Fire crews at refineries, depots and tunnels need to put water on a fire that is too hot, or too likely to explode, for people to approach. They need a tracked firefighting robot with a water cannon. The operator drives it from a safe distance, sees what it sees, and lets it drag its own hose over debris and wet ground. The cannon must give a jet or a fog, and must still be aimed by hand if its power fails. The robot must withstand radiant heat and falling sparks, and warn the operator before it overheats. If the radio link drops, it must stop by itself. Crews must reach batteries and main fuse without a workshop.

The maker is a small sheet-metal and machine shop that builds 25 a year. That number carries no press tools for large panels, and two fitters do the assembly.

| Need | Target or limit |
|---|---|
| Length, width, height | at most 1,600 x 1,400 x 1,100 mm |
| Mass without hose | at most 400 kg |
| Clearance under the hull, jet running | at least 100 mm |
| Speed on the level | at least 0.9 m/s |
| Hose pull on the level | 1,000 N |
| Slope, full load, slack hose | 20 degrees |
| Water | 1,200 L/min with 8 bar at the inlet |
| Throw of the jet | at least 40 m |
| Jet reaction | 800 N |
| Aim | 80 degrees to each side; 5 to 80 degrees up |
| Hose carried on top | 500 N |
| Mixed driving and jetting | 30 minutes |
| Stopping distance after link loss | at most 1 m |
| Sealing of the electrics | IP65 |
| Hose coupling | Storz 65 with G2 female thread |
| Cannon's foot | four bolts on the 125 mm circle of DN50 PN16 |
| Charger on hand | 48 V |

The designer's answer:

**What the ground and the jet ask**

I assume 330 kg. With 500 N of hose the robot weighs 330 x 9.81 + 500 = 3,737 N. At a grip of 0.6 it can pull 2,242 N before it slips. That covers the hose's 1,000 N, and 3,737 x sin 20 = 1,278 N on the slope.

**Design decisions**

1. **Two wide tracks with a narrow hull between them.** Four wheels with contact patches of 120 x 100 mm would press with 3,737 / 0.048 = 78 kPa. Two 300 mm tracks on 722 mm of ground press with 8.6 kPa, and bridge debris. The hull is 600 mm wide. The batteries stand on its floor, the cannon in front and the hose rack behind.

2. **Motors point rearward.** Motor, brake and encoder are 255 mm long. Two sets end to end take 510 of the 594 mm between the walls, leaving 42 mm for each gearbox. A right-angle 28:1 gearbox solves this. Speed is 3,000 / 28 = 107 rpm on a 92 mm radius, or 1.03 m/s. A track slips at 1,121 N, which asks 103 N m; rolling resistance of a tenth of the weight adds 17. The drive is rated at 145 N m, 290 peak.

3. **Track tension bypasses the gearbox.** With 1,160 N in each run, an overhung shaft would load its root with 2,320 x 0.158 = 367 N m. An outer bearing, in a housing on the 8 mm aluminium side plate, cuts the shaft's moment to about 64 N m. That bearing is self-aligning and floats endwise. Its housing is tightened last, so welding errors don't bend the 42CrMo4 shaft.

4. **Sprung bogies.** Rigid road wheels would pass every brick's shock to 70 kg of batteries. Each side has two three-axle bogies on S355 swing arms, with 45 mm of travel. A bogie stays at rest up to 1,430 N and carries 2,100 N after 22 mm. An even share of the weight is 935 N. A level jet, 667 mm up, moves 800 x 667 / 472 = 1,131 N to the rear pair, or 566 N each. They then carry 1,501 N and sink about 2 mm. A full rack lies 376 mm behind the middle and adds 500 x 376 / 472 / 2 = 199 N each; a robot of 365 kg adds 86 N more. At 1,786 N they sink 356 x 22 / 670 = 12 mm, and the stern, further back, 12 x 820 / 472 = 21 mm, which leaves 109 of its 130 mm. Springs pressed together by 14 mm would leave only 97, so the collars press them by 17. All four are set alike, at the price of a harder ride.

5. **Tyres stay off the drive windows.** The windows lie 83.5 to 108.5 mm from the track's middle. Twin tyres run inside them and single wheels outside, at 111 to 139 mm. This costs leverage: 2,600 N on one rear single wheel gives 2,600 x 56.5 / 482 = 305 MPa in its 17 mm C45 stub, against a yield of about 420. Its shoulder is drawn sharp; it needs a radius and a fatigue sum.

6. **A sprung idler.** The bogies leave slack as they rise. A 2,070 N spring takes it up, and a solid shoulder takes over at about the pull where the track slips. The idler draws back 45 mm for track changes.

7. **The cannon stands on the hull.** The 2 mm deck isn't asked to carry its foot. A folded 4 mm bridge leads the reaction into the side walls. The waterway loops sideways and returns to the centre plane, so the jet's line crosses both axes and the drives needn't hold 800 N.

8. **Worm-driven swivels.** A spur gear would need a brake. This worm's thread has a slope of 1.5 / 18 = 0.083, so ordinary friction locks it. The motor's 2.5 N m gives 2.5 x 12.3 = 31 N m at the joint. Allowing 4 kg of nozzle at 150 mm, tilt needs 6 N m plus seal drag. Water pushes each swivel apart with 0.8 x 1,521 = 1,217 N, which the 6909 bearing at the retaining ring carries. Handwheels turn the same worms.

9. **One nozzle for jet and fog.** The baffle leaves 750 mm2, so 20 L/s leaves at 26.7 m/s. That takes 3.6 bar and leaves 4.4 for losses. A sliding sleeve shapes the stream. Water, O-ring and guide resist it with 750 N; its actuator gives 800.

10. **Heat is kept out and washed off.** Glass-fibre felt, 6 mm thick, lines the front of the deck above the hull, and the hatch. A branch ahead of the main valve feeds a sprinkler with 60 L/min whenever the hose is charged and the branch's hand valve is open. A probe under the deck warns from 120 C.

11. **The rack's floor is the hatch.** A separate hatch would need its own free deck area. Lifting the rack opens 458 x 544 mm over the rear batteries and the valve, with the fuse at its edge. The front batteries are drawn back and tipped out over a cross tube.

12. **Stopping doesn't rely on software.** The receiver's two stop contacts open within 0.5 s of link loss. A safety relay then cuts drive torque and closes the brakes. Allowing 0.1 s for these, the robot travels 0.6 x 1.03 + 0.09 = 0.71 m.

**Making 25 a year**

- Hull, deck, mast and brackets: laser-cut and folded steel, welded and powder coated. Folds replace press tools.
- Side plates, covers and slide plates: laser-cut aluminium.
- Rack and cross tubes: sawn tube.
- Axles, hubs, housings and water fittings: turned, with milling where needed.
- Swivel housings: investment cast, because barrel, crossing worm tube and stop boss are one shape. Bearing seats are finished after the turret is welded, so distortion is cut away.
- Tyres: moulded; 32 a robot justify a small mould.
- Bought: tracks, drives, dampers, bearings, valve, worm wheels, batteries, camera, radio and safety relay.

**Leads and water lines**

- Most thin leads between front and stern lie in ducts on the hull walls; those of camera, beacon and aerials rise inside the post.
- The cannon's lead has 330 mm between plug and tie; a 90 degree pan needs 290.
- A grip coupling in the feed pipe takes up errors of length and turn.

**Assembly and service**

1. Weld and coat the hull, deck, rack, mast and arms.
2. Hang bogies, carrier rollers and tensioners.
3. Fit drives and sprockets, wind on the tracks, close the sides and set the tension.
4. Fit valve, inlet and feed pipe; then electrics, batteries and bridge.
5. Dress the deck on the bench, lower it onto its gasket and screw it down.
6. Fit hatch, sprinkler and cannon. Test stops, brakes and water.

**Check against the brief**

- Size: met, 1,414 x 1,266 x 973 mm.
- Mass: 330 kg estimated, perhaps 365 as built; to be weighed.
- Clearance: not yet shown; it rests on the robot's own weight lying midway between the bogies. At 365 kg, 45 mm further back uses up the margin, so the centre of mass has to be worked out. With the jet running and a full rack I expect about 114 mm at the stern, and 109 mm if the robot weighs 365 kg; to be measured.
- Speed: met, 1.03 m/s.
- Hose pull and slope: covered by grip and torque as calculated; to be tested on wet ground.
- Flow and throw: to be tested; I expect about 45 m.
- Jet reaction: grip of 0.6 x 3,237 = 1,942 N holds the 800 N. Stress in the bridge and its brackets must be calculated; to be tested.
- Aim: met, 89 degrees to each side and 1 to 89 degrees up, by motor or by hand.
- Hose load: met at rest. All 500 N in the middle of one 540 mm cross rail gives 500 x 540 / 4 / 694 = 97 MPa; 250 N a side, in the middle of a 460 mm span of rim bar, gives 47 MPa; S235 yields at 235. Shocks while driving still need a sum.
- Running time: four 12 V, 60 Ah batteries hold 2,880 Wh. If half is usable at this rate, they give 2.9 kW for 30 minutes. Both drives at full pull take 3.6 kW, so only mixed duty fits; to be tested.
- Link loss: 0.71 m calculated on the level, and 0.86 m down a 20 degree slope with the same grip, but 1.06 m if it rolls free for the 0.1 s. Speed downhill must therefore be limited; to be tested.
- IP65 and heat: to be tested. Whether 120 C at the deck warns in time for the batteries is to be worked out.
- Explosive gas around the robot: not shown; no motor, switch or other electrical part is specified for it. The buyer has yet to name the zones; until parts rated for them are fitted, the robot must stay out of such gas.
- Access to fuse and batteries: two screws free the hatch; tipping out the front batteries is to be tested.
- Coupling, cannon's bolt circle and 48 V: met, with Storz 65 and G2 female, four M12 on 125 mm, and 4 x 12 V.

Weak spots still open: the sleeve actuator has only 50 N in hand at its rating, so a stronger one is needed. Outer wheels pass the side plate by 3 mm, so packed grit will rub; the plates must move outward. Reaching the control board or drives means removing cannon, sprinkler and deck; I must ask the buyer whether that suits.

design.py (build123d, millimetres) builds the pieces and their assembly, and ends with product, the parts list, where each made piece names the folder of its shop programs. Part 1 of 5:

FILE: design.py
"""Tracked firefighting robot with a remote water monitor. It faces -x; its left side is -y."""

import math
from collections import defaultdict
from functools import cache

from build123d import *


SIDES = {"left": -1, "right": 1}

# Deck
DECK_Z, DECK_T, DECK_Y = 482, 2, 600
NOSE_X, NOSE_SLOPE, NOSE_BAND, CORNER_CUT = -690, 78, 34, 160
LIP_DROP = 28
TAIL_X, TAIL_RUN, TAIL_DROP = 660, 53, 42
SKIRT, SKIRT_FRONT, SKIRT_UNDERCUT = 118, 61, 31
RIB_X, RIB_FOOT_Z, RIB_FLANGE = (-440, 20, 480), 344, 30
DECK_LUG, DECK_SCREW_AT = (40, 34, 8), (-17, 20)  # the screw's place, from the rib and the hull's wall
RIM_BAR_X, RIM_BAR_H, RIM_BAR_T, RIM_BAR_PLAY = (-590, 595), 35, 3, 3
STIFFENER_W, STIFFENER_H, STIFFENER_T, STIFFENER_Y = 80, 28, 4, 268
HOOK_X, HOOK_W, HOOK_T, HOOK_DROP, HOOK_RISE, HOOK_REACH = (-485, 582), 16, 4, 28, 14, 22
STUD_Y = 208  # studs of mast and rack
MONITOR_PLUG_AT, MONITOR_PLUG_H, MONITOR_PLUG_L = (-125, 115), 14, 34  # the monitor's lead leaves the deck here
STOP_BUTTON_Y, STOP_BUTTON_Z, STOP_NOTCH = 265, 400, (90, 66)  # on the stern wall, sunk behind notches in the tail
LINING_T, LINING_X, LINING_Y = 6, (-578, 19), 272

# Hull
HULL_Y, HULL_T, FLOOR_Z, RIM_W, STERN_X = 300, 3, 130, 25, 600
GASKET_W, GASKET_T, GASKET_SQUEEZE = 12, 10, 0.3
RIM_Z = DECK_Z - DECK_T - GASKET_T * (1 - GASKET_SQUEEZE)
BOW = [(-595, FLOOR_Z), (-636, 173), (-652, 340), (-606, RIM_Z)]
STERN = [(STERN_X, RIM_Z), (STERN_X, 170), (560, FLOOR_Z)]
INSIDE_Y = HULL_Y - HULL_T
TUBE_X, TUBE_Z, TUBE_A, TUBE_WALL = (-150, 102), 240, 40, 3  # cross tubes
END_PLATE_T, END_PLATE_PITCH = 10, 72
BRACKET_L, BRACKET_W, BRACKET_H, BRACKET_PITCH, BRACKET_SCREW_Y = 150, 57, 30, 110, 255
TOW_EYE_Y, DRAIN_X, DRAIN_NUT = 110, (-330, 450), (22, 28, 5)  # thread, across flats, height
SOCKET_D, SOCKET_NOSE, SOCKET_L, SOCKET_DEPTH, SOCKET_HOLE = 32, 22, 13, 8.5, 8.5  # welded into the wall for each bar
LAMP_Y, LAMP_Z, LAMP_BODY, LAMP_REACH, LAMP_RISE = 184, 328, (75, 32, 27), 59, 14

# Tracks and side plates
TRACK_Y, TRACK_W, BELT_T, TREAD_H = 480, 300, 8, 4
WINDOW_Y, WINDOW_L, WINDOW_W, TRACK_PITCHES = 96, 25, 25, 54
GUIDE_W, GUIDE_H = 60, 16  # lugs that run between the twin tyres and the idlers, and meet them before a window meets a tooth
SPROCKET, SPROCKET_R, SPROCKET_T, TEETH, TOOTH_H, TOOTH_ANGLE = (-565, 210), 88, 20, 11, 13, 147
TOOTH_ROOT_W, TOOTH_WAIST_W, TOOTH_TIP_W, TOOTH_ROOT_R = 21.6, 19.6, 9, 3.5  # steep through the belt, so that its pull does not lift it off
IDLER, IDLER_R, IDLER_W, IDLER_HOLE_PCD, IDLER_HOLE_D, IDLER_HOLES = (558, 140), 84, 28, 116, 25, 10
WHEEL_R, WHEEL_W, HUB_D = 48, 28, 60
WHEEL_Z = TREAD_H + BELT_T + WHEEL_R
CARRIER_X, CARRIER_Z = (-24, 305), SPROCKET[1] + SPROCKET_R - WHEEL_R
PLATE_Y, PLATE_T, COVER_T, PLATE_NOSE_R, PLATE_TAIL_R, PLATE_KNEE_X, COVER_INSET = 622, 8, 3, 79, 72, (315, 365), 14
SPAN, SPAN_Y = PLATE_Y - HULL_Y, (PLATE_Y + HULL_Y) / 2
MOTIF_X, BELLY_Z, DOT_Z, DOT_PITCH, DOT_D = -27, 92, 119, 40, (5, 7, 10, 15, 10, 7, 5)
ARC_SLOT_R, ARC_SLOT_W = 87, 12
COVER_SCREWS = [(-600, 243), (-600, 177), (-335, 262), (-335, 158), (-75, 158), (25, 262), (270, 158), (270, 262), (595, 165), (590, 105)]

# Suspension: each bogie's x runs toward the middle of the robot
BOGIES = {"front": (-260, 1, 194), "rear": (212, -1, 132)}  # x, facing, width between its plates
BOGIE_REACH, BOGIE_T, APEX_Z = 125, 5, 100
AXLE_D, ROLLER_L, ROLLER_WAIST = 17, 120, 38
WHEEL_Y = 125  # the single wheels run on solid belt outside the windows; the rear ones are set out into line with the front ones
IDLER_Y = (ROLLER_L - WHEEL_W) / 2  # in line with the twin tyres, on solid belt
BAR_SPIGOT_D, BAR_SPIGOT_L, BAR_HOLE = 12, (8, 2.8), 12.4  # each bar stands in a socket of the hull and a hole of the side plate
PIVOT, DAMPER_FOOT, DAMPER_TOP, ARM_RELIEF = (-120, 185), (-78, 134), (72, 248), (-22, 155, 38.5)
ARM_T, ARM_GAP, ARM_SWING, DAMPER_SWING, ROCK = 5, 20, 19.6, -1.6, (-26, 2)
ARM_PIVOT_R, ARM_APEX_R, ARM_BELLY_R, EYE_R, EYE_PIN_D, EYE_PIN_HOLE = 22, 21, 30, 11, 10, 10.2
BOSS_D, BUSH_D, BUSH_L, BUSH_FLANGE, CENTRE_AXLE_D, NIPPLE_IN = 28, 21, 20, 3, 22, 30
DAMPER_L = math.dist(DAMPER_FOOT, DAMPER_TOP)
# A bogie leaves its rest at 1,430 N, and carries 2,100 N after 22 of travel and 2,600 N at the bump stop, after 45.
DAMPER_STROKE, SPRING_D, SPRING_WIRE, SPRING_COILS, SPRING_FREE, SPRING_FITTED, SPRING_SEAT = 22, 58, 10, 6, 130, 113, 25
COLLAR_T, COLLAR_PILOT_L, COLLAR_NOTCHES, COLLAR_NOTCH_W, COLLAR_NOTCH_DEPTH = 7, 14, 6, 6, 4.5  # for a hook spanner DIN 1810 A 58-62

# Tensioner: measured along the slide from the idler's centre
SLIDE_ANGLE, SLIDE_TRAVEL, SLIDE_T = 16, (-45, 22), 8  # drawn right back, the idler lets the track pass over the sprocket's teeth
GUIDE_PINS, GUIDE_PIN_D, ABUTMENT_AT, ABUTMENT_W, ABUTMENT_H = [(-100, 45), (-15, 24)], 16, -168, 25, 50
# The spring presses with 2,070 N and takes up the slack that the bogies leave. It yields to the sleeve's shoulder only at 1,160 N in the track, about where that slips on the ground.
TAKE_UP, TENSION_SPRING_D, TENSION_WIRE, TENSION_COILS, TENSION_FREE, TENSION_FITTED = (-2, 13), 58, 7.5, 4, 90, 57
SPRING_GUIDE_D, SPRING_FLANGE_T, SPANNER_WINDOW = 20, 4, ((-194, 4), 24, 104)
TENSION_THREAD, TENSION_NUT_H, TENSION_WASHER = 16, 8, (17, 30, 3)
LOCK_T, LOCK_W, LOCK_TRAVEL, LOCK_TAPPED, LOCK_BOLT_Y = 4, 19, 12, 13, (46, 72)  # from the screw toward the hull
IDLER_AXLE_ENDS = {"inner": TRACK_Y - HULL_Y - SLIDE_T - 0.5, "outer": PLATE_Y - TRACK_Y - SLIDE_T - 0.5}

# Track drives
RATIO, MOTOR_RPM, MOTOR_Y = 28, 3000, 147
SHAFT_D, SHAFT_IN, GEARBOX_PCD, GEARBOX_PILOT, OUTER_PCD, SPROCKET_PCD, HUB_BOSS = 30, 60, 100, 80, 80, 76, 50
KEY_W, KEY_H, KEY_SEAT = 8, 7, 4  # DIN 6885 A for a shaft of 30
HUB_Y, HUB_BACK = [TRACK_Y + row * WINDOW_Y - SPROCKET_T / 2 for row in (-1, 1)], 26
KEY_Y, KEY_L = (268, HUB_Y[0] - 3, HUB_Y[1] - 3), 40
OUTER_FLOAT, OUTER_HOLE, OUTER_COUNTERBORE = 3, 11, (22, 4.5)  # the outer bearing finds its own place, along the shaft and across it

# Monitor
MONITOR_X, FLANGE_D, FLANGE_T, FLANGE_PCD = -240, 150, 10, 125  # bolt circle of EN 1092 DN50 PN16
PIPE_D, PIPE_WALL, LOOP_R, LOOP_RUN, ELBOW_R = 48.3, 2.6, 70, 52, 38
SWIVEL_D, SWIVEL_L, SWIVEL_RISE, NECK_D, WATER_D = 76, 72, 43, 58, 38
RING_L, RING_THREAD, WHEEL_L, WORM_Z = 10, 70, 20, 32
WORM_MODULE, WORM_TEETH, WORM_D, WORM_L, WORM_FACE, BACKLASH = 1.5, 40, 18, 24, 15, 0.2
WORM_Y, WORM_LEAD = (WORM_MODULE * WORM_TEETH + WORM_D) / 2, math.pi * WORM_MODULE
WORM_HELIX = math.degrees(math.atan(WORM_MODULE / WORM_D))
WORM_TUBE_D, WORM_TUBE_L, HANDWHEEL_AT = 32, 64, 64
STOP_PIN_R, STOP_PIN_ANGLE, STOP_PIN_D, STOP_PIN_L, STOP_BOSS_Z, STOP_LUG_W, STOP_LUG_T, STOP_LUG_Z = 46, 68, 8, 24, 4, 10, 5, -6
TILT_X, TILT_Z = MONITOR_X - 2 * LOOP_R, DECK_Z + SWIVEL_RISE + SWIVEL_L + LOOP_R
ELEVATION, TILT_WORM_LEAN, TILT_WORM_TURN = 45, 23, -135
PAN_RANGE, TILT_RANGE = (-90, 90), (-ELEVATION, 90 - ELEVATION)
G2_D, G2_CORE, G2_PITCH = 59.6, 57, 2.309  # ISO 228 G2
SPIDER_AT, SPIDER_L, SLEEVE_AT, SLEEVE_BAND, SLEEVE_TRAVEL, BAFFLE_AT, NOZZLE_TIP = 152, 12, 181, 12, 12, 242, 262
STOP_SCREW_AT, STOP_SCREW_ANGLE, STOP_SCREW_COUNT = SLEEVE_AT + SLEEVE_BAND / 2, -63, 3
ACTUATOR_X, ACTUATOR_Y, ACTUATOR_Z, ACTUATOR_SCREWS = (-32, 14), (39, 60), (82, 164), [(-8, 92), (8, 92)]  # beside the nozzle
ACTUATOR_ROD_D, ACTUATOR_EYE_Y = 10, (37, 53)
MONITOR_BOX_Y, GEARMOTOR_D = 92, 22
LEAD_D, LEAD_TIE = 6, (22, 58)  # the supply lead and its place on the pan housing

# Feed pipe
FEED_D, FEED_WALL, FEED_R, FEED_Z, FEED_END_X, VALVE_X, INLET_PCD, INLET_T = 60.3, 2.6, 120, 303, 376, 511, 88, 17
FEED_GAP, NIPPLE_L, COUPLING_D, COUPLING_L = 5, 85, 80, 77  # the coupling takes up what threads and welds leave in length and turn
SEAT_T, BRIDGE_T, FEED_FLANGE_T, FEED_NECK = 8, 4, 14, 14
BRIDGE_Z = DECK_Z - DECK_T - SEAT_T
FEED_TOP_Z = BRIDGE_Z - BRIDGE_T - FEED_FLANGE_T - FEED_NECK
INLET_NECK_D, INLET_NECK_L = 72, 42

# Cooling spray: a branch of the inlet feeds the sprinkler on the tail
G38_D, G38_CORE, G38_PITCH, G38_L = 16.66, 15.25, 1.337, 10  # ISO 228 G3/8
SPRAY_X, SPRAY_VALVE, SPRAY_BALL_Z, SPRAY_BORE, SPRAY_ELBOW_LEG = 624, (22, 22, 38), 16, 8, 20  # the elbow swings clear of the stern wall as it is screwed on
SPRINKLER_AT, SPRINKLER_LEAN, SPRINKLER_HOLE, SPRINKLER_BORE = 40.5, 45, 27, 6  # down the tail's slope

# Mast, post and camera, above the deck
POST_X, POST_D, POST_L, POST_FOOT_D, POST_PLATE_T, POST_PCD = 60, 50, 288, 76, 8, 30
MAST_T, MAST_FOOT_Y, MAST_LEG_Y, MAST_Y, MAST_KNEE, MAST_H = 3, 224, 195, 45, 312, 420
MAST_FOOT_X, MAST_KNEE_X, MAST_TOP_X, MAST_FOOT_R, MAST_STUD_PITCH = (-67, 79), (11, 107), (28, 94), 10, 54
MAST_STUD_X = [POST_X - k * MAST_STUD_PITCH for k in range(3)]
SADDLE_Z = POST_L + 2 * POST_PLATE_T
CAMERA_X, CAMERA_A, CAMERA_Z, CAMERA_SCREWS, CAMERA_GLAND_Z, HOOD_T = (-121, 40), 62, 362, [(12, 341), (28, 341)], 381, 2
BEACON_PCD, LEAD_HOLE = 40, 16
AERIALS, POST_LEADS = [(118, -14), (118, 14)], [(0, 3.5, 4), (0, -3.5, 4), (3.5, 0, 3), (-3.5, 0, 3)]  # behind the mast; x, y, d in the post

# Hose rack
RACK_X, RACK_Y, RACK_TOP_Y, RACK_KNEE, RACK_H = (115, 352, 590), 300, 405, 129, 206
RAIL_W, RAIL_T, RAIL_WALL, RACK_LUG_Y = 30, 15, 2, 220
STRUT_ANGLE = math.degrees(math.atan2(RACK_KNEE, RACK_TOP_Y - RACK_Y))

# Hatch: its lid is the rack's floor, and the rack's frame covers its edge
HATCH_X, HATCH_Y, LID_X, LID_GAP = (114, 572), 272, (100, 604), 4
LID_GASKET_X, LID_GASKET_Y, LID_GASKET_W, LID_GASKET_T, LID_BEARER_L, LID_BEARER_W = (102, 592), 290, 10, 6, 496, 8
LID_TONGUE_Y, LID_TONGUE_T, LID_TONGUE_REACH, LID_STUD_X, LID_LINING_X = 240, 6, 9, (122, RACK_X[1]), (140, 556)
RACK_EAR_Y, RACK_EAR_W, RACK_EAR_T, RACK_EAR_SCREW_AT = 150, 30, 3, 18  # down the tail's slope
RACK_Z = DECK_Z + LID_GAP + DECK_T

# Batteries and electrics
BATTERY, BATTERY_X, BATTERY_Y, TRAY_T, TRAY_H, TRAY_PLAY, ROD_PITCH, BAR_T = (138, 229, 205), (-24, 230), 155, 2, 25, 3, 178, 8
BATTERY_POLES, BATTERY_VENTS = (45, 85), (-45, 45)  # x, and y to both sides
BATTERY_PAD = (100, 15, 4)  # on each wall of a tray; it takes up the battery's tolerance and swelling
SHELF_X, SHELF_Z, SHELF_T, SHELF = -462, 300, 6, (228, 540)
CONTROLLER_AT, CONTROLLER_PITCH = [(-470, -185), (-470, 185)], (130, 70)
CONVERTER_AT, CONVERTER_PITCH = (-385, 0), 90
BOARD_AT, BOARD, BOARD_T, STANDOFF_H, BOARD_COVER_Y = (-520, 0), (80, 120), 1.6, 12, 92
BOARD_HOLES = [(side * x, y) for x, y in ((35, -55), (21, 0), (35, 55)) for side in (-1, 1)]
STERN_UNITS = {"Contactor": (90, 405), "Main fuse": (200, 405), "Radio receiver": (-90, 405), "Video transmitter": (-195, 405), "Safety relay": (-130, 325)}  # y, z
STERN_UNIT_PITCH = 50
STERN_FITTINGS = {"Isolator": (205, 300, 22), "Charge socket": (205, 220, 22), "Brake socket": (-205, 220, 22), "Breather": (-60, 452, 12)}  # y, z, thread
BREAKERS, GAS_OUTLETS = {"Converter breaker": (100, 330), "Charge breaker": (135, 330)}, [(-262, 255), (262, 255)]  # y, z
DUCT_L, DUCT_W, DUCT_H, DUCT_Z, DUCT_T = 640, 26, 20, 400, 1.5
CONTROLLER_LINKS, CONTROLLER_SOCKETS = {"plus": 30, "minus": 46, "enable": 14}, {"motor": (-20, 30), "brake": (0, 16), "encoder": (18, 16)}
PLUG_X, PLUG_H = 32, 10
BOARD_PLUGS = {  # edge, y, pins
    "video": (1, -42, 2), "radio": (1, -27, 4), "stop": (1, -14, 3), "supply": (1, 0, 3), "beacon": (1, 14, 2), "coil": (1, 24, 2), "valve": (1, 39, 5),
    "left CAN": (-1, -40, 3), "left lamp": (-1, -21, 2), "heat": (-1, -10.5, 2), "key": (-1, 0, 2), "right lamp": (-1, 21, 2), "right CAN": (-1, 40, 3),
}

# Standard parts
PITCH = {3: 0.5, 4: 0.7, 5: 0.8, 6: 1, 8: 1.25, 12: 1.75, 16: 2}
TAP_DRILL = {3: 2.5, 4: 3.3, 5: 4.2, 6: 5, 8: 6.8, 12: 10.2, 16: 14}
JIG_RUN_ON, JIG_POINT = 3, 118  # a blind hole from the drill press: pitches of full diameter under its thread, and the angle of its point
CLEAR = {3: 3.4, 4: 4.5, 5: 5.5, 6: 6.6, 8: 9, 12: 13.5}
CAP_HEAD = {3: 5.5, 4: 7, 5: 8.5, 6: 10, 8: 13}
HEXAGON = {4: (7, 3.2, 2.8), 6: (10, 5.2, 4), 8: (13, 6.8, 5.3), 12: (18, 10.8, 7.5), 16: (24, 14.8, 10)}  # across flats, nut, head
CLINCH = {6: (8.7, 11, 4)}  # shank, body, height
BEARINGS = {2205: (25, 52, 18, 32), 6003: (17, 35, 10, 22.8), 6205: (25, 52, 15, 33.6), 6206: (30, 62, 16, 40), 6909: (45, 68, 12, 52.5)}  # bore, outside, width, inner ring
SEAT_FIT, IDLER_SEAT_FIT, JOURNAL_FIT = 0.02, 0.03, 0.01  # interference of a bearing in its seat (N7), in the idler (P7, tight to 70 C), and on a shaft (k6)
SEAL_GROOVE, FACE_SEAL_DEPTH = 2.7, 1.55  # for O-rings of cord 2
FACE_SEALS = {"Housing": 112, "Inlet": 102, "Flange": 142}  # bores of the O-rings that lie round a joint's screws
BONDED_SEALS = {5: (5.7, 10, 1), 8: (8.7, 14, 1), 12: (12.7, 19, 1.5)}  # bore, outside, thickness
SHAFT_CLIPS = {25: (23.9, 30, 1.2), 30: (28.6, 36, 1.5)}  # DIN 471: groove, outside, thickness
UP, DOWN = (Align.CENTER, Align.CENTER, Align.MIN), (Align.CENTER, Align.CENTER, Align.MAX)


# ---------------------------------------------------------------- sketches and features


def section(*corners):
    """Half section about z from corners (r, z) or (r, z, chamfer)."""
    points = []
    for before, corner, after in zip(corners[-1:] + corners[:-1], corners, corners[1:] + corners[:1]):
        here = Vector(corner[:2])
        points += [here + (Vector(other[:2]) - here).normalized() * corner[2] for other in (before, after)] if len(corner) > 2 else [here]
    with BuildSketch(Plane.XZ) as sketch:
        Polygon(*points, align=None)
    return sketch.sketch


def wrap(circles):
    """Ends and outward angle of each straight of a band round circles (x, y, r), listed clockwise."""
    runs = []
    for (x0, y0, r0), (x1, y1, r1) in zip(circles, circles[1:] + circles[:1]):
        angle = math.atan2(y1 - y0, x1 - x0) + math.acos((r0 - r1) / math.hypot(x1 - x0, y1 - y0))
        c, s = math.cos(angle), math.sin(angle)
        runs.append(((x0 + r0 * c, y0 + r0 * s), (x1 + r1 * c, y1 + r1 * s), angle))
    return runs


def band(circles):
    """The face inside that band."""
    runs = wrap(circles)
    with BuildSketch() as sketch:
        with BuildLine():
            for (start, end, _), (following, _, _) in zip(runs, runs[1:] + runs[:1]):
                TangentArc(end, following, tangent=Line(start, end) % 1)
        make_face()
    return sketch.sketch


def normal_of(corners):
    return sum((Vector(a).cross(Vector(b)) for a, b in zip(corners, corners[1:] + corners[:1])), Vector()).normalized()


def sheet_metal(faces, t):
    """Sheet of thickness t behind outer faces, each listed anticlockwise from outside. Where two meet, it bends at a radius of t."""
    faces = [[Vector(p) for p in face] for face in faces]
    normals = [normal_of(face) for face in faces]
    edges = [list(zip(face, face[1:] + face[:1])) for face in faces]
    folds = {}
    for i, k, j, m in [(i, k, j, m) for i in range(len(faces)) for j in range(len(faces)) if i != j for k in range(len(faces[i])) for m in range(len(faces[j]))]:
        (a, b), (c, d) = edges[i][k], edges[j][m]
        way = (b - a).normalized()
        if (c - a).cross(way).length + (d - a).cross(way).length < 1e-4 and min((c - a).dot(way), (b - a).length) - max((d - a).dot(way), 0) > t:
            folds[i, k] = (j, m, normals[i].get_angle(normals[j]), normals[i].cross(normals[j]).dot(way) > 0)
    flats = []
    for i, normal in enumerate(normals):
        lines = []
        for k, (a, b) in enumerate(edges[i]):
            _, _, angle, convex = folds.get((i, k), (0, 0, 0, False))
            way = (b - a).normalized()
            lines.append((a + normal.cross(way) * (2 * t if convex else t) * math.tan(math.radians(angle / 2)), way))
        flats.append([p + u * ((q - p).cross(v).dot(normal) / u.cross(v).dot(normal)) for (p, u), (q, v) in zip(lines[-1:] + lines[:-1], lines)])
    solids = [Solid.extrude(Face(Wire.make_polygon([p for p, q in zip(flat, flat[1:] + flat[:1]) if (p - q).length > 1e-4])), normal * -t) for flat, normal in zip(flats, normals)]
    for (i, k), (j, m, angle, convex) in folds.items():
        if i < j:
            a, b, c, d = flats[i][k], flats[i][(k + 1) % len(flats[i])], flats[j][m], flats[j][(m + 1) % len(flats[j])]
            way, inward = (b - a).normalized(), normals[i] * -t
            a, b = a + way * max((d - a).dot(way), 0), b + way * min((c - b).dot(way), 0)
            axis = Axis(a + inward * 2, way) if convex else Axis(a - inward, -way)
            solids.append(Solid.revolve(Face(Wire.make_polygon([a, b, b + inward, a + inward])), angle, axis))
    return solids[0].fuse(*solids[1:], tol=1e-4).clean()


def strip(profile, half_width):
    """Outer faces of a strip that is bent along y to a profile (x, z); the outside is on the profile's left."""
    return [[(x0, -half_width, z0), (x1, -half_width, z1), (x1, half_width, z1), (x0, half_width, z0)] for (x0, z0), (x1, z1) in zip(profile, profile[1:])]


def mirrored(face):
    return [(x, -y, z) for x, y, z in reversed(face)]


@cache
def tapped(d, depth, run_on=4, point_angle=140):
    """A blind tapped hole below z = 0, with the tap drill's run-on and point."""
    r, floor = TAP_DRILL[d] / 2, -depth - run_on * PITCH[d]
    with BuildPart() as hole:
        revolve(section((0, 0), (d / 2, 0), (d / 2, -depth), (r, -depth), (r, floor), (0, floor - r * math.tan(math.radians(90 - point_angle / 2)))), Axis.Z)
    return hole.part


def face_groove(joint):
    """The groove above z = 0 that squeezes that joint's O-ring by 22%."""
    with BuildPart() as groove:
        Cylinder((FACE_SEALS[joint] + 2 + SEAL_GROOVE) / 2, FACE_SEAL_DEPTH, align=UP)
        Hole((FACE_SEALS[joint] + 2 - SEAL_GROOVE) / 2)
    return groove.part


def minor(d, pitch):
    """The bore that an inside thread is cut in."""
    return round(d - 1.08 * pitch, 1)


def at(origin, z_dir=(0, 0, 1), x_dir=None):
    return Location(Plane(origin, x_dir=x_dir, z_dir=z_dir))


def ring_of(diameter, count, start=0):
    return [(diameter / 2 * math.cos(a), diameter / 2 * math.sin(a)) for a in (math.radians(start + 360 * k / count) for k in range(count))]


def corners_of(x, y, centre=(0, 0)):
    return [(centre[0] + i * x / 2, centre[1] + j * y / 2) for i in (-1, 1) for j in (-1, 1)]


def about(centre, points):
    return [(centre[0] + x, centre[1] + y) for x, y in points]


def turned_by(point, angle, centre=(0, 0)):
    c, s, x, y = math.cos(math.radians(angle)), math.sin(math.radians(angle)), point[0] - centre[0], point[1] - centre[1]
    return centre[0] + x * c - y * s, centre[1] + x * s + y * c


def on_slide(along, across=0):
    return about(IDLER, [turned_by((along, across), -SLIDE_ANGLE)])[0]


def on_bogie(name, point):
    x, facing, _ = BOGIES[name]
    return x + facing * point[0], point[1]


# Screws (x, z) that hold the bars between hull and side plate, and those of the cross tubes
BAR_SCREWS = [*(on_bogie(name, PIVOT) for name in BOGIES), *((x, CARRIER_Z) for x in CARRIER_X), on_slide(ABUTMENT_AT)]
PIN_SCREWS = [on_slide(*pin) for pin in GUIDE_PINS]
TUBE_SCREWS = [(x + end * END_PLATE_PITCH / 2, TUBE_Z) for x in TUBE_X for end in (-1, 1)]
OUTER_SCREWS = about(SPROCKET, ring_of(OUTER_PCD, 4))
GEARBOX_SCREWS = about(SPROCKET, ring_of(GEARBOX_PCD, 4, 45))
MONITOR_PLUG = at((*MONITOR_PLUG_AT, DECK_Z), x_dir=(-1, 1, 0))
STOP_BUTTONS = [(side * STOP_BUTTON_Y, STOP_BUTTON_Z) for side in (-1, 1)]
BOW_RAKE = Vector(BOW[2][0] - BOW[1][0], 0, BOW[2][1] - BOW[1][1]).normalized()
LAMPS = [at(Vector(BOW[1][0], side * LAMP_Y, BOW[1][1]) + BOW_RAKE * ((LAMP_Z - BOW[1][1]) / BOW_RAKE.Z), BOW_RAKE.cross(Vector(0, 1, 0)), (0, 1, 0)) for side in (-1, 1)]
KEY_SWITCH = at((NOSE_X + 49, 0, DECK_Z - NOSE_SLOPE + 49), (-1, 0, 1), (0, 1, 0))
BROW_RAKE = Vector(BOW[3][0] - BOW[2][0], 0, BOW[3][1] - BOW[2][1]).normalized()
BOW_GLAND = at(Vector(BOW[2][0], 90, BOW[2][1]) + BROW_RAKE * 55, BROW_RAKE.cross(Vector(0, 1, 0)), (0, 1, 0))  # for the key switch's lead
MAST_STUDS, RACK_STUDS = ([(x, side * STUD_Y) for x in row for side in (-1, 1)] for row in (MAST_STUD_X, LID_STUD_X))
HEAT_PROBE_AT, HEAT_PROBE_T = (MAST_STUD_X[-1], -STUD_Y), 1  # under the deck, on a stud of the mast


def on_stern(y, z, inside=False):
    return at((STERN_X - HULL_T * inside, y, z), (-1 if inside else 1, 0, 0), (0, 1, 0))


def on_tail(down, y=0):
    """On the tail's slope, that far down from its crest."""
    return at(Vector(TAIL_X - TAIL_RUN, y, DECK_Z) + Vector(TAIL_RUN, 0, -TAIL_DROP).normalized() * down, (TAIL_DROP, 0, TAIL_RUN), (0, 1, 0))


RACK_EAR_SCREWS = [on_tail(RACK_EAR_SCREW_AT, side * RACK_EAR_Y) for side in (-1, 1)]


# ---------------------------------------------------------------- hull


@cache
def make_hull_tub():
    """Stern, floor and bow in one strip, with a rim turned in at each end."""
    with BuildPart() as part:
        add(sheet_metal(strip([(STERN_X - RIM_W, RIM_Z), *STERN, *BOW, (BOW[-1][0] + RIM_W, RIM_Z)], INSIDE_Y), HULL_T))
        holes = [(0, FEED_Z, INLET_NECK_D + 0.6), *((y, z, 22.5) for y, z in STOP_BUTTONS), *((y, z, CLEAR[6]) for y, z in about((0, FEED_Z), ring_of(INLET_PCD, 4, 45)))]
        holes += [(y + end * STERN_UNIT_PITCH / 2, z, CLEAR[5]) for y, z in STERN_UNITS.values() for end in (-1, 1)]
        holes += [(y, z, d + 0.5) for y, z, d in STERN_FITTINGS.values()] + [(y, z, 12.5) for y, z in [*BREAKERS.values(), *GAS_OUTLETS]]
        for y, z, d in holes:
            with Locations(on_stern(y, z)):
                Hole(d / 2, HULL_T)
        with Locations(*LAMPS):
            Hole(12.5 / 2, HULL_T)
        with Locations(BOW_GLAND):
            Hole(16.5 / 2, HULL_T)
        with Locations(*[(x, 0, FLOOR_Z) for x in DRAIN_X]):
            Hole(22.5 / 2, HULL_T)
    return part.part


@cache
def make_hull_side(side):
    """A side wall about its outer face, with its rim turned in. Its corners stand as high as the rim; the slits beside the fold are welded shut and ground."""
    (front, rear), root, slit = (BOW[-1][0] + RIM_W + 0.5, STERN_X - RIM_W - 0.5), RIM_Z - 2 * HULL_T, 1.5
    outline = [*BOW, (front - slit, RIM_Z), (front - slit, root), (front, root), (front, RIM_Z), (rear, RIM_Z), (rear, root), (rear + slit, root), (rear + slit, RIM_Z), *STERN]
    faces = [[(x, 0, z) for x, z in reversed(outline)], [(front, 0, RIM_Z), (rear, 0, RIM_Z), (rear, RIM_W, RIM_Z), (front, RIM_W, RIM_Z)]]
    with BuildPart() as part:
        add(sheet_metal(faces if side < 0 else [mirrored(face) for face in faces], HULL_T))
        with BuildSketch(Plane.XZ):
            with Locations(*BAR_SCREWS):
                Circle(SOCKET_NOSE / 2 + 0.15)
            with Locations(*PIN_SCREWS, *GEARBOX_SCREWS):
                Circle(CLEAR[8] / 2)
            with Locations(SPROCKET):
                Circle(GEARBOX_PILOT / 2 + 0.2)
            with Locations(*[(x, TUBE_Z) for x in TUBE_X]):
                RectangleRounded(TUBE_A + 0.4, TUBE_A + 0.4, 2 * TUBE_WALL)
        extrude(amount=HULL_T, both=True, mode=Mode.SUBTRACT)
    return part.part


@cache
def make_bar_socket():
    """Its nose is flush with the wall's outer face, at z = 0, and its flange is welded tight inside. A screw draws a bar's shoulder onto the nose."""
    bore, nose, flange = BAR_SPIGOT_D / 2, SOCKET_NOSE / 2, SOCKET_D / 2
    with BuildPart() as part:
        revolve(section((bore, 0, 0.5), (nose, 0, 0.3), (nose, HULL_T), (flange, HULL_T), (flange, SOCKET_L, 0.5), (SOCKET_HOLE / 2, SOCKET_L), (SOCKET_HOLE / 2, SOCKET_DEPTH), (bore, SOCKET_DEPTH)), Axis.Z)
    return part.part


def box_section(width, height, wall, radius):
    with BuildSketch() as sketch:
        RectangleRounded(width, height, radius)
        offset(amount=-wall, mode=Mode.SUBTRACT)
    return sketch.sketch


@cache
def make_cross_tube():
    """Runs through the hull from side plate to side plate, and carries the dampers."""
    with BuildPart() as part:
        extrude(box_section(TUBE_A, TUBE_A, TUBE_WALL, 2 * TUBE_WALL), amount=PLATE_Y - END_PLATE_T, both=True)
    return part.part


@cache
def make_end_plate():
    with BuildPart() as part:
        with BuildSketch():
            RectangleRounded(END_PLATE_PITCH + 26, TUBE_A + 10, 10)
            with GridLocations(END_PLATE_PITCH, 0, 2, 1):
                Circle(8 / 2, mode=Mode.SUBTRACT)
        extrude(amount=END_PLATE_T)
    return part.part


@cache
def make_damper_lug():
    face_x = TUBE_X[0] - TUBE_A / 2 - BOGIES["front"][0]
    with BuildPart() as part:
        with BuildSketch(Plane.XZ):
            add(band([(*DAMPER_TOP, 14), (face_x + 10, TUBE_Z + 2, 9), (face_x + 10, TUBE_Z - 8, 5.5)]))
            with Locations((face_x, TUBE_Z)):
                Rectangle(60, 100, align=(Align.MIN, Align.CENTER), mode=Mode.SUBTRACT)
            with Locations(DAMPER_TOP):
                Circle(EYE_PIN_HOLE / 2, mode=Mode.SUBTRACT)
        extrude(amount=ARM_T / 2, both=True)
    return part.part


@cache
def make_deck_lug():
    """On the side wall, at y = 0. A screw draws the foot of a deck rib down onto it, which sets the gasket's squeeze."""
    with BuildPart() as part:
        with BuildSketch() as sketch:
            Rectangle(*DECK_LUG[:2], align=(Align.CENTER, Align.MIN))
            fillet(sketch.vertices().group_by(Axis.Y)[-1], 8)
            with Locations((0, DECK_SCREW_AT[1])):
                Circle(8 / 2, mode=Mode.SUBTRACT)
        extrude(amount=-DECK_LUG[2])
    return part.part


@cache
def make_wall_bracket():
    """An angle on the side wall, under the shelf or the monitor's bridge."""
    with BuildPart() as part:
        add(sheet_metal(strip([(0, -BRACKET_H), (0, 0), (BRACKET_W, 0)], BRACKET_L / 2), HULL_T))
        with Locations((INSIDE_Y - BRACKET_SCREW_Y, 0)), GridLocations(0, BRACKET_PITCH, 1, 2):
            Hole(CLINCH[6][0] / 2)
    return part.part


@cache
def make_cable_duct():
    """A ledge with a lip, along the side wall."""
    x = DUCT_W / 2
    with BuildPart() as part:
        add(sheet_metal(strip([(x, DUCT_H), (x, -DUCT_T), (-x, -DUCT_T)], DUCT_L / 2), DUCT_T))
    return part.part


@cache
def make_battery_tray():
    """Its flanks are turned out at the top, for the nuts of the hold-down rods."""
    x, y, high, gap, reach = BATTERY[0] / 2 + TRAY_T + TRAY_PLAY, BATTERY[1] / 2 + TRAY_T + TRAY_PLAY, TRAY_H, 2 * TRAY_T, ROD_PITCH / 2 + 10
    floor = [(-x, -y, 0), (-x, y, 0), (x, y, 0), (x, -y, 0)]
    end = [(-x + gap, -y, 0), (x - gap, -y, 0), (x - gap, -y, high), (-x + gap, -y, high)]
    flank = [(x, -y + gap, 0), (x, y - gap, 0), (x, y - gap, high), (x, -y + gap, high)]
    ear = [(x, -y + gap, high), (x, y - gap, high), (reach, y - gap, high), (reach, -y + gap, high)]
    with BuildPart() as part:
        add(sheet_metal([floor, end, mirrored(end), flank, ear, *([(-a, -b, c) for a, b, c in face] for face in (flank, ear))], TRAY_T))
        with GridLocations(ROD_PITCH, 0, 2, 1):
            Hole(CLINCH[6][0] / 2)
    return part.part


@cache
def make_battery_pad():
    """Drawn at its free thickness."""
    with BuildPart() as part:
        Box(*BATTERY_PAD, align=UP)
    return part.part


@cache
def make_battery_bar():
    """Two rods draw it down on a battery."""
    with BuildPart() as part:
        with BuildSketch():
            RectangleRounded(ROD_PITCH + 24, 30, 5)
        extrude(amount=BAR_T)
        with GridLocations(ROD_PITCH, 0, 2, 1):
            Hole(CLEAR[6] / 2)
    return part.part


@cache
def make_tow_eye():
    """It straddles the stern's lower fold, which leads the pull into the floor."""
    with BuildPart() as part:
        with BuildSketch(Plane.XZ):
            Polygon((-30, -30), (-26, -34), (6, -34), (42, -15), (42, 31), (6, 52), (0, 52), (0, 0), align=None)
            with Locations((30, 8)):
                Circle(26)
                Circle(12, mode=Mode.SUBTRACT)
        extrude(amount=4, both=True)
    return part.part


@cache
def make_deck_gasket():
    """Frame of silicone foam, good for 230 C, on the hull's rim; the deck squeezes it by 30%. It is drawn at its free thickness."""
    front, rear = BOW[-1][0] + 9, STERN_X - 9
    with BuildPart() as part:
        with BuildSketch():
            with Locations(((front + rear) / 2, 0)):
                RectangleRounded(rear - front, 2 * HULL_Y - 18, GASKET_W + 5)
                offset(amount=-GASKET_W, mode=Mode.SUBTRACT)
        extrude(amount=GASKET_T)
    return part.part


@cache
def make_drain_valve():
    """Screwed in from below, where only its bevelled head, above z = 0, stands out."""
    with BuildPart() as part:
        revolve(section((0, -18), (DRAIN_NUT[0] / 2, -18, 1), (DRAIN_NUT[0] / 2, 0), (18, 0), (18, 0.4), (13, 2), (0, 2)), Axis.Z)
        add(socket(10, 2, 6), mode=Mode.SUBTRACT)
    return part.part


# ---------------------------------------------------------------- deck

NOSE_Y, BROW_X, SHOULDER_X = DECK_Y - CORNER_CUT, NOSE_X + NOSE_SLOPE, NOSE_X + CORNER_CUT
BROW, SHOULDER = (BROW_X, -NOSE_Y - NOSE_SLOPE, DECK_Z), (SHOULDER_X, -DECK_Y, DECK_Z)
NOSE_TOP, NOSE_FOOT = (NOSE_X, -NOSE_Y, DECK_Z - NOSE_SLOPE), (NOSE_X, -NOSE_Y, DECK_Z - NOSE_SLOPE - NOSE_BAND)
SKIRT_KNEE, SKIRT_FOOT = (SHOULDER_X, -DECK_Y, DECK_Z - SKIRT_FRONT), (SHOULDER_X + SKIRT_UNDERCUT, -DECK_Y, DECK_Z - SKIRT)
UNDERCUT = normal_of([NOSE_FOOT, SKIRT_FOOT, SKIRT_KNEE])
LIP = (NOSE_X + LIP_DROP * UNDERCUT.Z / UNDERCUT.X, -NOSE_Y, NOSE_FOOT[2] - LIP_DROP)


def full_width(*left):
    return [*left, *mirrored(left)]


def panel(ends, half_width, radius):
    """A rounded rectangle between two values of x, to both sides of the robot's middle."""
    with BuildSketch() as sketch:
        with Locations((sum(ends) / 2, 0)):
            RectangleRounded(ends[1] - ends[0], 2 * half_width, radius)
    return sketch.sketch


@cache
def make_deck():
    """Top, tail and both skirts from one blank. Its front edge leaves a V for the weld to the nose."""
    crest, tail_y = (TAIL_X - TAIL_RUN, -DECK_Y, DECK_Z), DECK_Y - DECK_T - 0.5
    front = Vector(BROW) + Vector(1, -1, 0) * DECK_T / math.sqrt(2)
    skirt = [SHOULDER, SKIRT_KNEE, SKIRT_FOOT, (TAIL_X, -DECK_Y, DECK_Z - SKIRT), (TAIL_X, -DECK_Y, DECK_Z - TAIL_DROP), crest]
    tail = strip([(crest[0], DECK_Z), (TAIL_X, DECK_Z - TAIL_DROP), (TAIL_X, DECK_Z - SKIRT)], tail_y)
    with BuildPart() as part:
        add(sheet_metal([full_width(tuple(front), SHOULDER, crest), skirt, mirrored(skirt), *tail], DECK_T))
        with BuildSketch(Plane.XY.offset(DECK_Z)):
            add(panel(HATCH_X, HATCH_Y, 10))
            with Locations(*MAST_STUDS, *about((POST_X, 0), ring_of(POST_PCD, 4, 45))):
                Circle(CLEAR[6] / 2)
            with Locations(*about((MONITOR_X, 0), ring_of(FLANGE_PCD, 4))):
                Circle(CLEAR[12] / 2)
            for spot, d in (((MONITOR_X, 0), NECK_D), ((POST_X, 0), LEAD_HOLE + 1), (MONITOR_PLUG_AT, 16.5)):
                with Locations(spot):
                    Circle(d / 2)
        extrude(amount=-DECK_T, mode=Mode.SUBTRACT)
        with Locations(*[at((x, side * DECK_Y, DECK_Z - HOOK_DROP), (0, side, 0)) for x in HOOK_X for side in (-1, 1)]):
            Hole(CLEAR[6] / 2, DECK_T)
        with Locations(*RACK_EAR_SCREWS):
            Hole(CLINCH[6][0] / 2, DECK_T)
        with Locations(on_tail(SPRINKLER_AT)):
            Hole(SPRINKLER_HOLE / 2, DECK_T)
        with BuildSketch(Plane.YZ.offset(TAIL_X)):
            with Locations(*[(y, DECK_Z - SKIRT) for y, _ in STOP_BUTTONS]):
                RectangleRounded(STOP_NOTCH[0], 2 * STOP_NOTCH[1], 15)
        extrude(amount=-DECK_T, mode=Mode.SUBTRACT)
    return part.part


@cache
def make_deck_lining():
    """Glass-fibre felt, good for 550 C, that keeps the deck's heat from the electrics and the batteries."""
    with BuildPart() as part:
        with BuildSketch():
            add(panel(LINING_X, LINING_Y, 10))
            for spots, r in (([(MONITOR_X, 0)], FLANGE_D / 2 + 7), ([MONITOR_PLUG_AT], 18), (corners_of(BRACKET_PITCH, 2 * BRACKET_SCREW_Y, (MONITOR_X, 0)), 8)):
                with Locations(*spots):
                    Circle(r, mode=Mode.SUBTRACT)
            with Locations(*[(MAST_STUD_X[1], side * STUD_Y) for side in (-1, 1)]):
                SlotCenterToCenter(2 * MAST_STUD_PITCH, 24, mode=Mode.SUBTRACT)
            SlotCenterPoint((HEAT_PROBE_AT[0] - 22, HEAT_PROBE_AT[1]), HEAT_PROBE_AT, 24, mode=Mode.SUBTRACT)
        extrude(amount=LINING_T)
    return part.part


@cache
def make_hatch_lid():
    """It lifts off with the rack, and opens the way to fuse, switchgear, valve and batteries."""
    with BuildPart() as part:
        extrude(panel(LID_X, RACK_Y, 3), amount=DECK_T)
        with Locations(*RACK_STUDS):
            Hole(CLEAR[6] / 2)
    return part.part


@cache
def make_lid_bearer():
    """Under each side of the lid: it carries the rack's load, sets the gasket's squeeze and keeps jets of water off it."""
    with BuildPart() as part:
        Box(LID_BEARER_L, LID_BEARER_W, LID_GAP, align=UP)
    return part.part


@cache
def make_lid_tongue():
    """Hooks under the hatch's front edge, at the origin; its ramp draws the lid down as that is pushed forward."""
    tip, foot = -LID_TONGUE_REACH, -DECK_T - 8
    with BuildPart() as part:
        with BuildSketch(Plane.XZ):
            Polygon((2, LID_GAP), (2, -DECK_T), (tip + 6, -DECK_T), (tip, -DECK_T - 2.5), (tip, foot), (14, foot), (22, foot + 8), (22, LID_GAP), align=None)
        extrude(amount=LID_TONGUE_T / 2, both=True)
    return part.part


@cache
def make_lid_gasket():
    """Silicone foam round the hatch; the lid squeezes it by a third. It is drawn at its free thickness."""
    with BuildPart() as part:
        with BuildSketch():
            add(panel(LID_GASKET_X, LID_GASKET_Y, LID_GASKET_W + 5))
            offset(amount=-LID_GASKET_W, mode=Mode.SUBTRACT)
        extrude(amount=LID_GASKET_T)
    return part.part


@cache
def make_lid_lining():
    """Glass-fibre felt, as under the deck."""
    with BuildPart() as part:
        extrude(panel(LID_LINING_X, HATCH_Y - 8, 10), amount=LINING_T)
        with Locations(*RACK_STUDS[2:]):
            Hole(12)
    return part.part


@cache
def make_deck_nose():
    """Slope, band and lip."""
    with BuildPart() as part:
        add(sheet_metal([full_width(NOSE_TOP, BROW), full_width(NOSE_FOOT, NOSE_TOP), full_width(LIP, NOSE_FOOT)], DECK_T))
        with Locations(KEY_SWITCH):
            Hole(19.3 / 2, DECK_T)
    return part.part


@cache
def make_deck_corner(side):
    """Two facets that close a front corner; they lie on the cut edges of the deck."""
    faces = [[NOSE_TOP, BROW, SHOULDER, SKIRT_KNEE, NOSE_FOOT], [NOSE_FOOT, SKIRT_KNEE, SKIRT_FOOT, LIP]]
    with BuildPart() as part:
        add(sheet_metal(faces if side < 0 else [mirrored(face) for face in faces], DECK_T))
    return part.part

@cache
def make_deck_rib():
    """Carries the overhang, beside the hull's wall at y = 0. Its foot stands on a lug of that wall."""
    top, inner, toe, reach = DECK_Z - DECK_T, RIM_BAR_PLAY + RIM_BAR_T, DECK_LUG[1], DECK_Y - DECK_T - HULL_Y
    web = [(inner, RIB_FOOT_Z), (toe, RIB_FOOT_Z), (toe, RIB_FOOT_Z + 8), (reach, top - 55), (reach, top - 4), (reach - 4, top), (inner, top)]
    foot = [(x, y, RIB_FOOT_Z) for x, y in ((0, toe), (0, inner), (-RIB_FLANGE, inner), (-RIB_FLANGE, toe))]
    with BuildPart() as part:
        add(sheet_metal([[(0, y, z) for y, z in web], foot], DECK_T))
        with Locations((*DECK_SCREW_AT, RIB_FOOT_Z)):
            Hole(CLINCH[6][0] / 2, DECK_T)
    return part.part


@cache
def make_rim_bar():
    """On edge under the deck, outside the hull's rim: it holds the deck flat on the gasket from rib to rib, and keeps jets of water off it."""
    with BuildPart() as part:
        Box(RIM_BAR_X[1] - RIM_BAR_X[0], RIM_BAR_T, RIM_BAR_H, align=DOWN)
    return part.part


@cache
def make_deck_stiffener():
    x = STIFFENER_W / 2
    with BuildPart() as part:
        add(sheet_metal(strip([(-x, -STIFFENER_H), (-x, 0), (x, 0), (x, -STIFFENER_H)], STIFFENER_Y), STIFFENER_T))
        with Locations((0, -STUD_Y), (0, STUD_Y), *ring_of(POST_PCD, 4, 45)):
            Hole(CLEAR[6] / 2)
        Hole((LEAD_HOLE + 1) / 2)
    return part.part


@cache
def make_corner_hook():
    """A hook for the cord of a cover, about its stud; it reaches in over the deck's edge."""
    top = HOOK_DROP + HOOK_RISE
    with BuildPart() as part:
        add(sheet_metal(strip([(-HOOK_T, -HOOK_W / 2 - 1), (-HOOK_T, top), (HOOK_REACH - HOOK_T, top)], HOOK_W / 2), HOOK_T))
        fillet(part.edges().filter_by(Axis.X).group_by(Axis.Z)[0], HOOK_W / 2 - 1)
        fillet(part.edges().filter_by(Axis.Z).group_by(Axis.X)[-1], 4)
        with Locations(at((0, 0, 0), (1, 0, 0))):
            Hole(6 / 2, HOOK_T)
    return part.part


# ---------------------------------------------------------------- track, side plates


def track_wheels(grow):
    first, last = on_bogie("front", (-BOGIE_REACH, WHEEL_Z)), on_bogie("rear", (-BOGIE_REACH, WHEEL_Z))
    return [(*SPROCKET, SPROCKET_R + grow), (CARRIER_X[1], CARRIER_Z, WHEEL_R + grow), (*IDLER, IDLER_R + grow), (*last, WHEEL_R + grow), (*first, WHEEL_R + grow)]


def track_stations(shift):
    """Frames on the cord line, one a pitch, with z outward. At shift 0 they lie on the sprocket's teeth."""
    wheels = track_wheels(BELT_T / 2)
    runs, legs = wrap(wheels), []
    for (x, z, r), (_, _, came), (start, end, angle) in zip(wheels, runs[-1:] + runs[:-1], runs):
        legs += [(r * ((came - angle) % math.tau), (x, z), r, came), (math.dist(start, end), start, 0, angle)]
    length = sum(leg[0] for leg in legs)
    first = wheels[0][2] * ((runs[-1][2] - math.radians(TOOTH_ANGLE)) % math.tau)
    frames = []
    for k in range(TRACK_PITCHES):
        s = (first + (k + shift) * length / TRACK_PITCHES) % length
        for run, (x, z), r, angle in legs:
            if s <= run:
                angle -= s / r if r else 0
                out, ahead = Vector(math.cos(angle), 0, math.sin(angle)), Vector(math.sin(angle), 0, -math.cos(angle))
                frames.append(at(Vector(x, 0, z) + (out * r if r else ahead * s), out, ahead))
                break
            s -= run
    return frames


@cache
def make_track():
    """Endless rubber track with two rows of drive windows, a low tread and a row of guide lugs."""
    tread, between = BELT_T / 2 + TREAD_H, track_stations(0.5)
    with BuildPart() as blocks:
        with Locations(*between), GridLocations(0, TRACK_W - 42, 1, 2):
            Box(16, 40, tread, align=UP)
        with Locations(*between[::2]), GridLocations(0, 96, 1, 2):
            Box(16, 60, tread, align=UP)
        with Locations(*between[1::2]):
            Box(16, 100, tread, align=UP)
        with Locations(*between):
            Box(16, GUIDE_W, BELT_T / 2 + GUIDE_H, align=DOWN)
        extrude(Plane.XZ * band(track_wheels(BELT_T + TREAD_H)), amount=TRACK_W, both=True, mode=Mode.INTERSECT)
    with BuildPart() as part:
        with BuildSketch(Plane.XZ):
            add(band(track_wheels(BELT_T)))
            add(band(track_wheels(0)), mode=Mode.SUBTRACT)
        extrude(amount=TRACK_W / 2, both=True)
        with Locations(*track_stations(0)), GridLocations(0, 2 * WINDOW_Y, 1, 2):
            Box(WINDOW_L, WINDOW_W, 3 * BELT_T, mode=Mode.SUBTRACT)
        add(blocks.part)
    return part.part


def side_outline(inset):
    """Outline of the side plate, or of the cover that lies inset on it."""
    nose, tail = PLATE_NOSE_R - inset, PLATE_TAIL_R - inset
    top, bottom = SPROCKET[1] + nose, SPROCKET[1] - nose
    upper, lower = (PLATE_KNEE_X[0], top), (PLATE_KNEE_X[1], bottom)
    (_, onto, _), (off, _, _) = wrap([(*upper, 0), (*IDLER, tail)])[0], wrap([(*lower, 0), (*IDLER, tail)])[1]
    with BuildSketch() as sketch:
        with BuildLine():
            FilletPolyline((SPROCKET[0], top), upper, onto, radius=200)
            ThreePointArc(onto, (IDLER[0] + tail, IDLER[1]), off)
            FilletPolyline(off, lower, (SPROCKET[0], bottom), radius=200)
            ThreePointArc((SPROCKET[0], bottom), (SPROCKET[0] - nose, SPROCKET[1]), (SPROCKET[0], top))
        make_face()
        for centre, start in ((SPROCKET, -30), (IDLER, 180 - SLIDE_ANGLE - 28)):
            SlotArc(Edge.make_circle(ARC_SLOT_R, Plane(centre), start, start + 60), ARC_SLOT_W, mode=Mode.SUBTRACT)
    return sketch.sketch


@cache
def make_side_plate(side):
    """Ties the ends of all bars and carries the outer drive bearing. It stands on its inner face. A spanner reaches the tension screw by its window."""
    spot, width, length = SPANNER_WINDOW
    with BuildPart() as part:
        with BuildSketch(Plane.XZ):
            add(side_outline(0))
            with Locations(on_slide(*spot)):
                SlotOverall(length, width, rotation=90 - SLIDE_ANGLE, mode=Mode.SUBTRACT)
        extrude(amount=PLATE_T, dir=(0, side, 0))
        for spots, d in ((BAR_SCREWS, BAR_HOLE), (PIN_SCREWS + TUBE_SCREWS, CLEAR[8])):
            with Locations(*[at((x, side * PLATE_T, z), (0, side, 0)) for x, z in spots]):
                CounterSinkHole(d / 2, 2.24 * 8 / 2, PLATE_T, 90)
        with Locations(*[at((x, side * PLATE_T, z), (0, side, 0)) for x, z in OUTER_SCREWS]):
            CounterBoreHole(OUTER_HOLE / 2, OUTER_COUNTERBORE[0] / 2, OUTER_COUNTERBORE[1], PLATE_T)
        with Locations(*[at((x, 0, z), (0, 1, 0)) for x, z in COVER_SCREWS]):
            Hole(3 / 2, PLATE_T)
    return part.part


@cache
def make_side_cover(side):
    """Hides the plate's screws and shields the bogies with its belly."""
    hem = SPROCKET[1] - PLATE_NOSE_R + COVER_INSET
    with BuildPart() as part:
        with BuildSketch(Plane.XZ):
            add(side_outline(COVER_INSET))
            Polygon((-300, hem), (-168, BELLY_Z), (138, BELLY_Z), (212, hem), align=None)
            with Locations(SPROCKET, IDLER):
                Circle(20, mode=Mode.SUBTRACT)
            with Locations((MOTIF_X, 237)), GridLocations(488, 0, 2, 1):
                SlotOverall(60, 22, mode=Mode.SUBTRACT)
            for end in (-1, 1):
                with Locations((MOTIF_X + end * 361, 206)), GridLocations(22, 0, 3, 1):
                    SlotOverall(60, 7, rotation=90 - end * 34, mode=Mode.SUBTRACT)
            with Locations((MOTIF_X - 18, 207)), GridLocations(40, 0, 3, 1):
                Polygon((0, 0), (32, -32), (44, -32), (12, 0), (44, 32), (32, 32), align=None, mode=Mode.SUBTRACT)
            for k, d in enumerate(DOT_D):
                with Locations((MOTIF_X + (k - 3) * DOT_PITCH, DOT_Z)):
                    Circle(d / 2, mode=Mode.SUBTRACT)
        extrude(amount=COVER_T, dir=(0, side, 0))
        with Locations(*[at((x, side * COVER_T, z), (0, side, 0)) for x, z in COVER_SCREWS]):
            CounterSinkHole(CLEAR[3] / 2, 2.24 * 3 / 2, COVER_T, 90)
    return part.part


# ---------------------------------------------------------------- wheels and suspension


@cache
def make_tyre():
    with BuildPart() as part:
        Cylinder(WHEEL_R, WHEEL_W)
        fillet(part.edges().filter_by(GeomType.CIRCLE), 7)
        Hole(HUB_D / 2 + 0.05)
    return part.part


@cache
def make_roller_hub():
    """A spool for two tyres, with a 6003 bearing in each end."""
    _, outside, width, _ = BEARINGS[6003]
    end, rim, waist, seat = ROLLER_L / 2, HUB_D / 2, ROLLER_WAIST / 2, (outside - SEAT_FIT) / 2
    half = [(waist, end - WHEEL_W), (rim, end - WHEEL_W), (rim, end, 1), (seat, end, 0.5), (seat, end - width), (15, end - width)]
    with BuildPart() as part:
        revolve(section(*half, *[(r, -z, *c) for r, z, *c in reversed(half)]), Axis.Z)
    return part.part


def seat_with_circlip(bearing, fit, floor, face, groove_d, groove_w):
    """Corners of a bore from the face down to a bearing's shoulder, with the groove of a DIN 472 circlip."""
    _, outside, width, _ = BEARINGS[bearing]
    r, back = (outside - fit) / 2, floor - width
    return [(r - 2.5, floor), (r, floor), (r, back), (groove_d / 2, back), (groove_d / 2, back - groove_w), (r, back - groove_w), (r, face, 0.5)]


@cache
def make_wheel_hub():
    seat, end = seat_with_circlip(6003, SEAT_FIT, 5, -WHEEL_W / 2, 37, 1.6), WHEEL_W / 2
    with BuildPart() as part:
        revolve(section(*seat, (HUB_D / 2, -end, 1), (HUB_D / 2, end, 1), (seat[0][0], end, 2)), Axis.Z)
    return part.part


@cache
def make_idler_wheel():
    seat, end = seat_with_circlip(6205, IDLER_SEAT_FIT, 7.5, -IDLER_W / 2, 55, 2.15), IDLER_W / 2
    with BuildPart() as part:
        revolve(section(*seat, (IDLER_R, -end, 2), (IDLER_R, end, 2), (seat[0][0], end, 1)), Axis.Z)
        with PolarLocations(IDLER_HOLE_PCD / 2, IDLER_HOLES):
            Hole(IDLER_HOLE_D / 2)
    return part.part


@cache
def make_axle(length, d=AXLE_D, thread=8, depth=20):
    """A plain bar, tapped at both ends."""
    with BuildPart() as part:
        Cylinder(d / 2, length)
        chamfer(part.edges().filter_by(GeomType.CIRCLE), 0.5)
        with Locations(Pos(0, 0, length / 2), Pos(0, 0, -length / 2) * Rot(180, 0, 0)):
            add(tapped(thread, depth), mode=Mode.SUBTRACT)
    return part.part


BAR_ENDS = (-SPAN / 2 - BAR_SPIGOT_L[0], SPAN / 2 + BAR_SPIGOT_L[1])
BAR_END_FACES = (Pos(0, 0, BAR_ENDS[0]) * Rot(180, 0, 0), Pos(0, 0, BAR_ENDS[1]))


def spigot_bar(d):
    """Half section of a bar from the hull, at -z, to the side plate, with a spigot at each end."""
    spigot, (inner, outer) = BAR_SPIGOT_D / 2 - 0.03, BAR_ENDS
    return section((0, inner), (spigot, inner, 0.5), (spigot, -SPAN / 2), (d / 2, -SPAN / 2, 0.3), (d / 2, SPAN / 2, 0.3), (spigot, SPAN / 2), (spigot, outer, 0.5), (0, outer))


@cache
def make_long_axle():
    """Carries a swing arm or a carrier roller."""
    with BuildPart() as part:
        revolve(spigot_bar(AXLE_D), Axis.Z)
        with Locations(*BAR_END_FACES):
            add(tapped(8, 20), mode=Mode.SUBTRACT)
    return part.part


def wheel_spacer_length(width):
    """From a bogie plate to the bearing of the wheel outside it."""
    return WHEEL_Y - BEARINGS[6003][2] / 2 - BOGIE_T - width / 2


@cache
def make_centre_axle(width):
    """Its shoulders set the bogie plates apart; its ends carry the outer wheels."""
    end = WHEEL_Y + BEARINGS[6003][2] / 2 - 0.3
    half = [(CENTRE_AXLE_D / 2, width / 2), (AXLE_D / 2, width / 2), (AXLE_D / 2, end, 0.5), (0, end)]
    with BuildPart() as part:
        revolve(section(*half, *[(r, -z, *c) for r, z, *c in reversed(half)]), Axis.Z)
        with Locations(Pos(0, 0, end), Pos(0, 0, -end) * Rot(180, 0, 0)):
            add(tapped(8, 20), mode=Mode.SUBTRACT)
    return part.part


# Length, and for idlers and sprockets outside and bore.
SPACERS = {
    "Distance tube": (ROLLER_L - 2 * BEARINGS[6003][2],),
    "Wheel spacer": (wheel_spacer_length(BOGIES["front"][2]),),
    "Rear wheel spacer": (wheel_spacer_length(BOGIES["rear"][2]),),
    "Short spacer": ((BOGIES["rear"][2] - ROLLER_L) / 2,),
    "Long spacer": ((BOGIES["front"][2] - ROLLER_L) / 2,),
    "Inner carrier spacer": (TRACK_Y - HULL_Y - ROLLER_L / 2,),
    "Outer carrier spacer": (PLATE_Y - TRACK_Y - ROLLER_L / 2,),
    **{f"{end.title()} idler spacer": (reach - IDLER_Y - BEARINGS[6205][2] / 2, 30, 26) for end, reach in IDLER_AXLE_ENDS.items()},
    "Sprocket spacer": (2 * WINDOW_Y - SPROCKET_T - HUB_BACK, 38, 31),
}


@cache
def make_spacer(length, outside=22, bore=18):
    with BuildPart() as part:
        revolve(section((bore / 2, 0, 0.3), (outside / 2, 0, 0.3), (outside / 2, length, 0.3), (bore / 2, length, 0.3)), Axis.Z)
    return part.part


@cache
def make_bogie_plate():
    with BuildPart() as part:
        with BuildSketch(Plane.XZ):
            add(band([(-BOGIE_REACH, WHEEL_Z, 17), (0, APEX_Z, 22), (BOGIE_REACH, WHEEL_Z, 17)]))
            with Locations((-BOGIE_REACH, WHEEL_Z), (0, APEX_Z), (BOGIE_REACH, WHEEL_Z)):
                Circle(8.4 / 2, mode=Mode.SUBTRACT)
            with Locations((0, WHEEL_Z)):
                Circle(AXLE_D / 2 + 0.15, mode=Mode.SUBTRACT)
        extrude(amount=BOGIE_T / 2, both=True)
    return part.part


@cache
def make_arm_plate():
    """One cheek of a swing arm. The bogie's centre axle runs in its curved slot, whose ends limit the rocking. Its back is hollowed for the spring."""
    apex, play = (0, APEX_Z), 1
    margin = math.degrees(play / (APEX_Z - WHEEL_Z))
    ends = [turned_by((0, WHEEL_Z), angle, apex) for angle in (ROCK[1] - margin, ROCK[0] + margin)]
    with BuildPart() as part:
        with BuildSketch(Plane.XZ):
            add(band([(*PIVOT, ARM_PIVOT_R), *((*spot, ARM_APEX_R) for spot in (apex, *ends)), (*DAMPER_FOOT, ARM_BELLY_R)]))
            with Locations(ARM_RELIEF[:2]):
                Circle(ARM_RELIEF[2], mode=Mode.SUBTRACT)
            with Locations(PIVOT, apex):
                Circle(BOSS_D / 2 + 0.15, mode=Mode.SUBTRACT)
            with Locations(DAMPER_FOOT):
                Circle(EYE_PIN_HOLE / 2, mode=Mode.SUBTRACT)
            SlotArc(Edge.make_circle(APEX_Z - WHEEL_Z, Plane(apex), 270 + ROCK[0] + margin, 270 + ROCK[1] - margin), CENTRE_AXLE_D + 2 * play, mode=Mode.SUBTRACT)
        extrude(amount=ARM_T / 2, both=True)
    return part.part
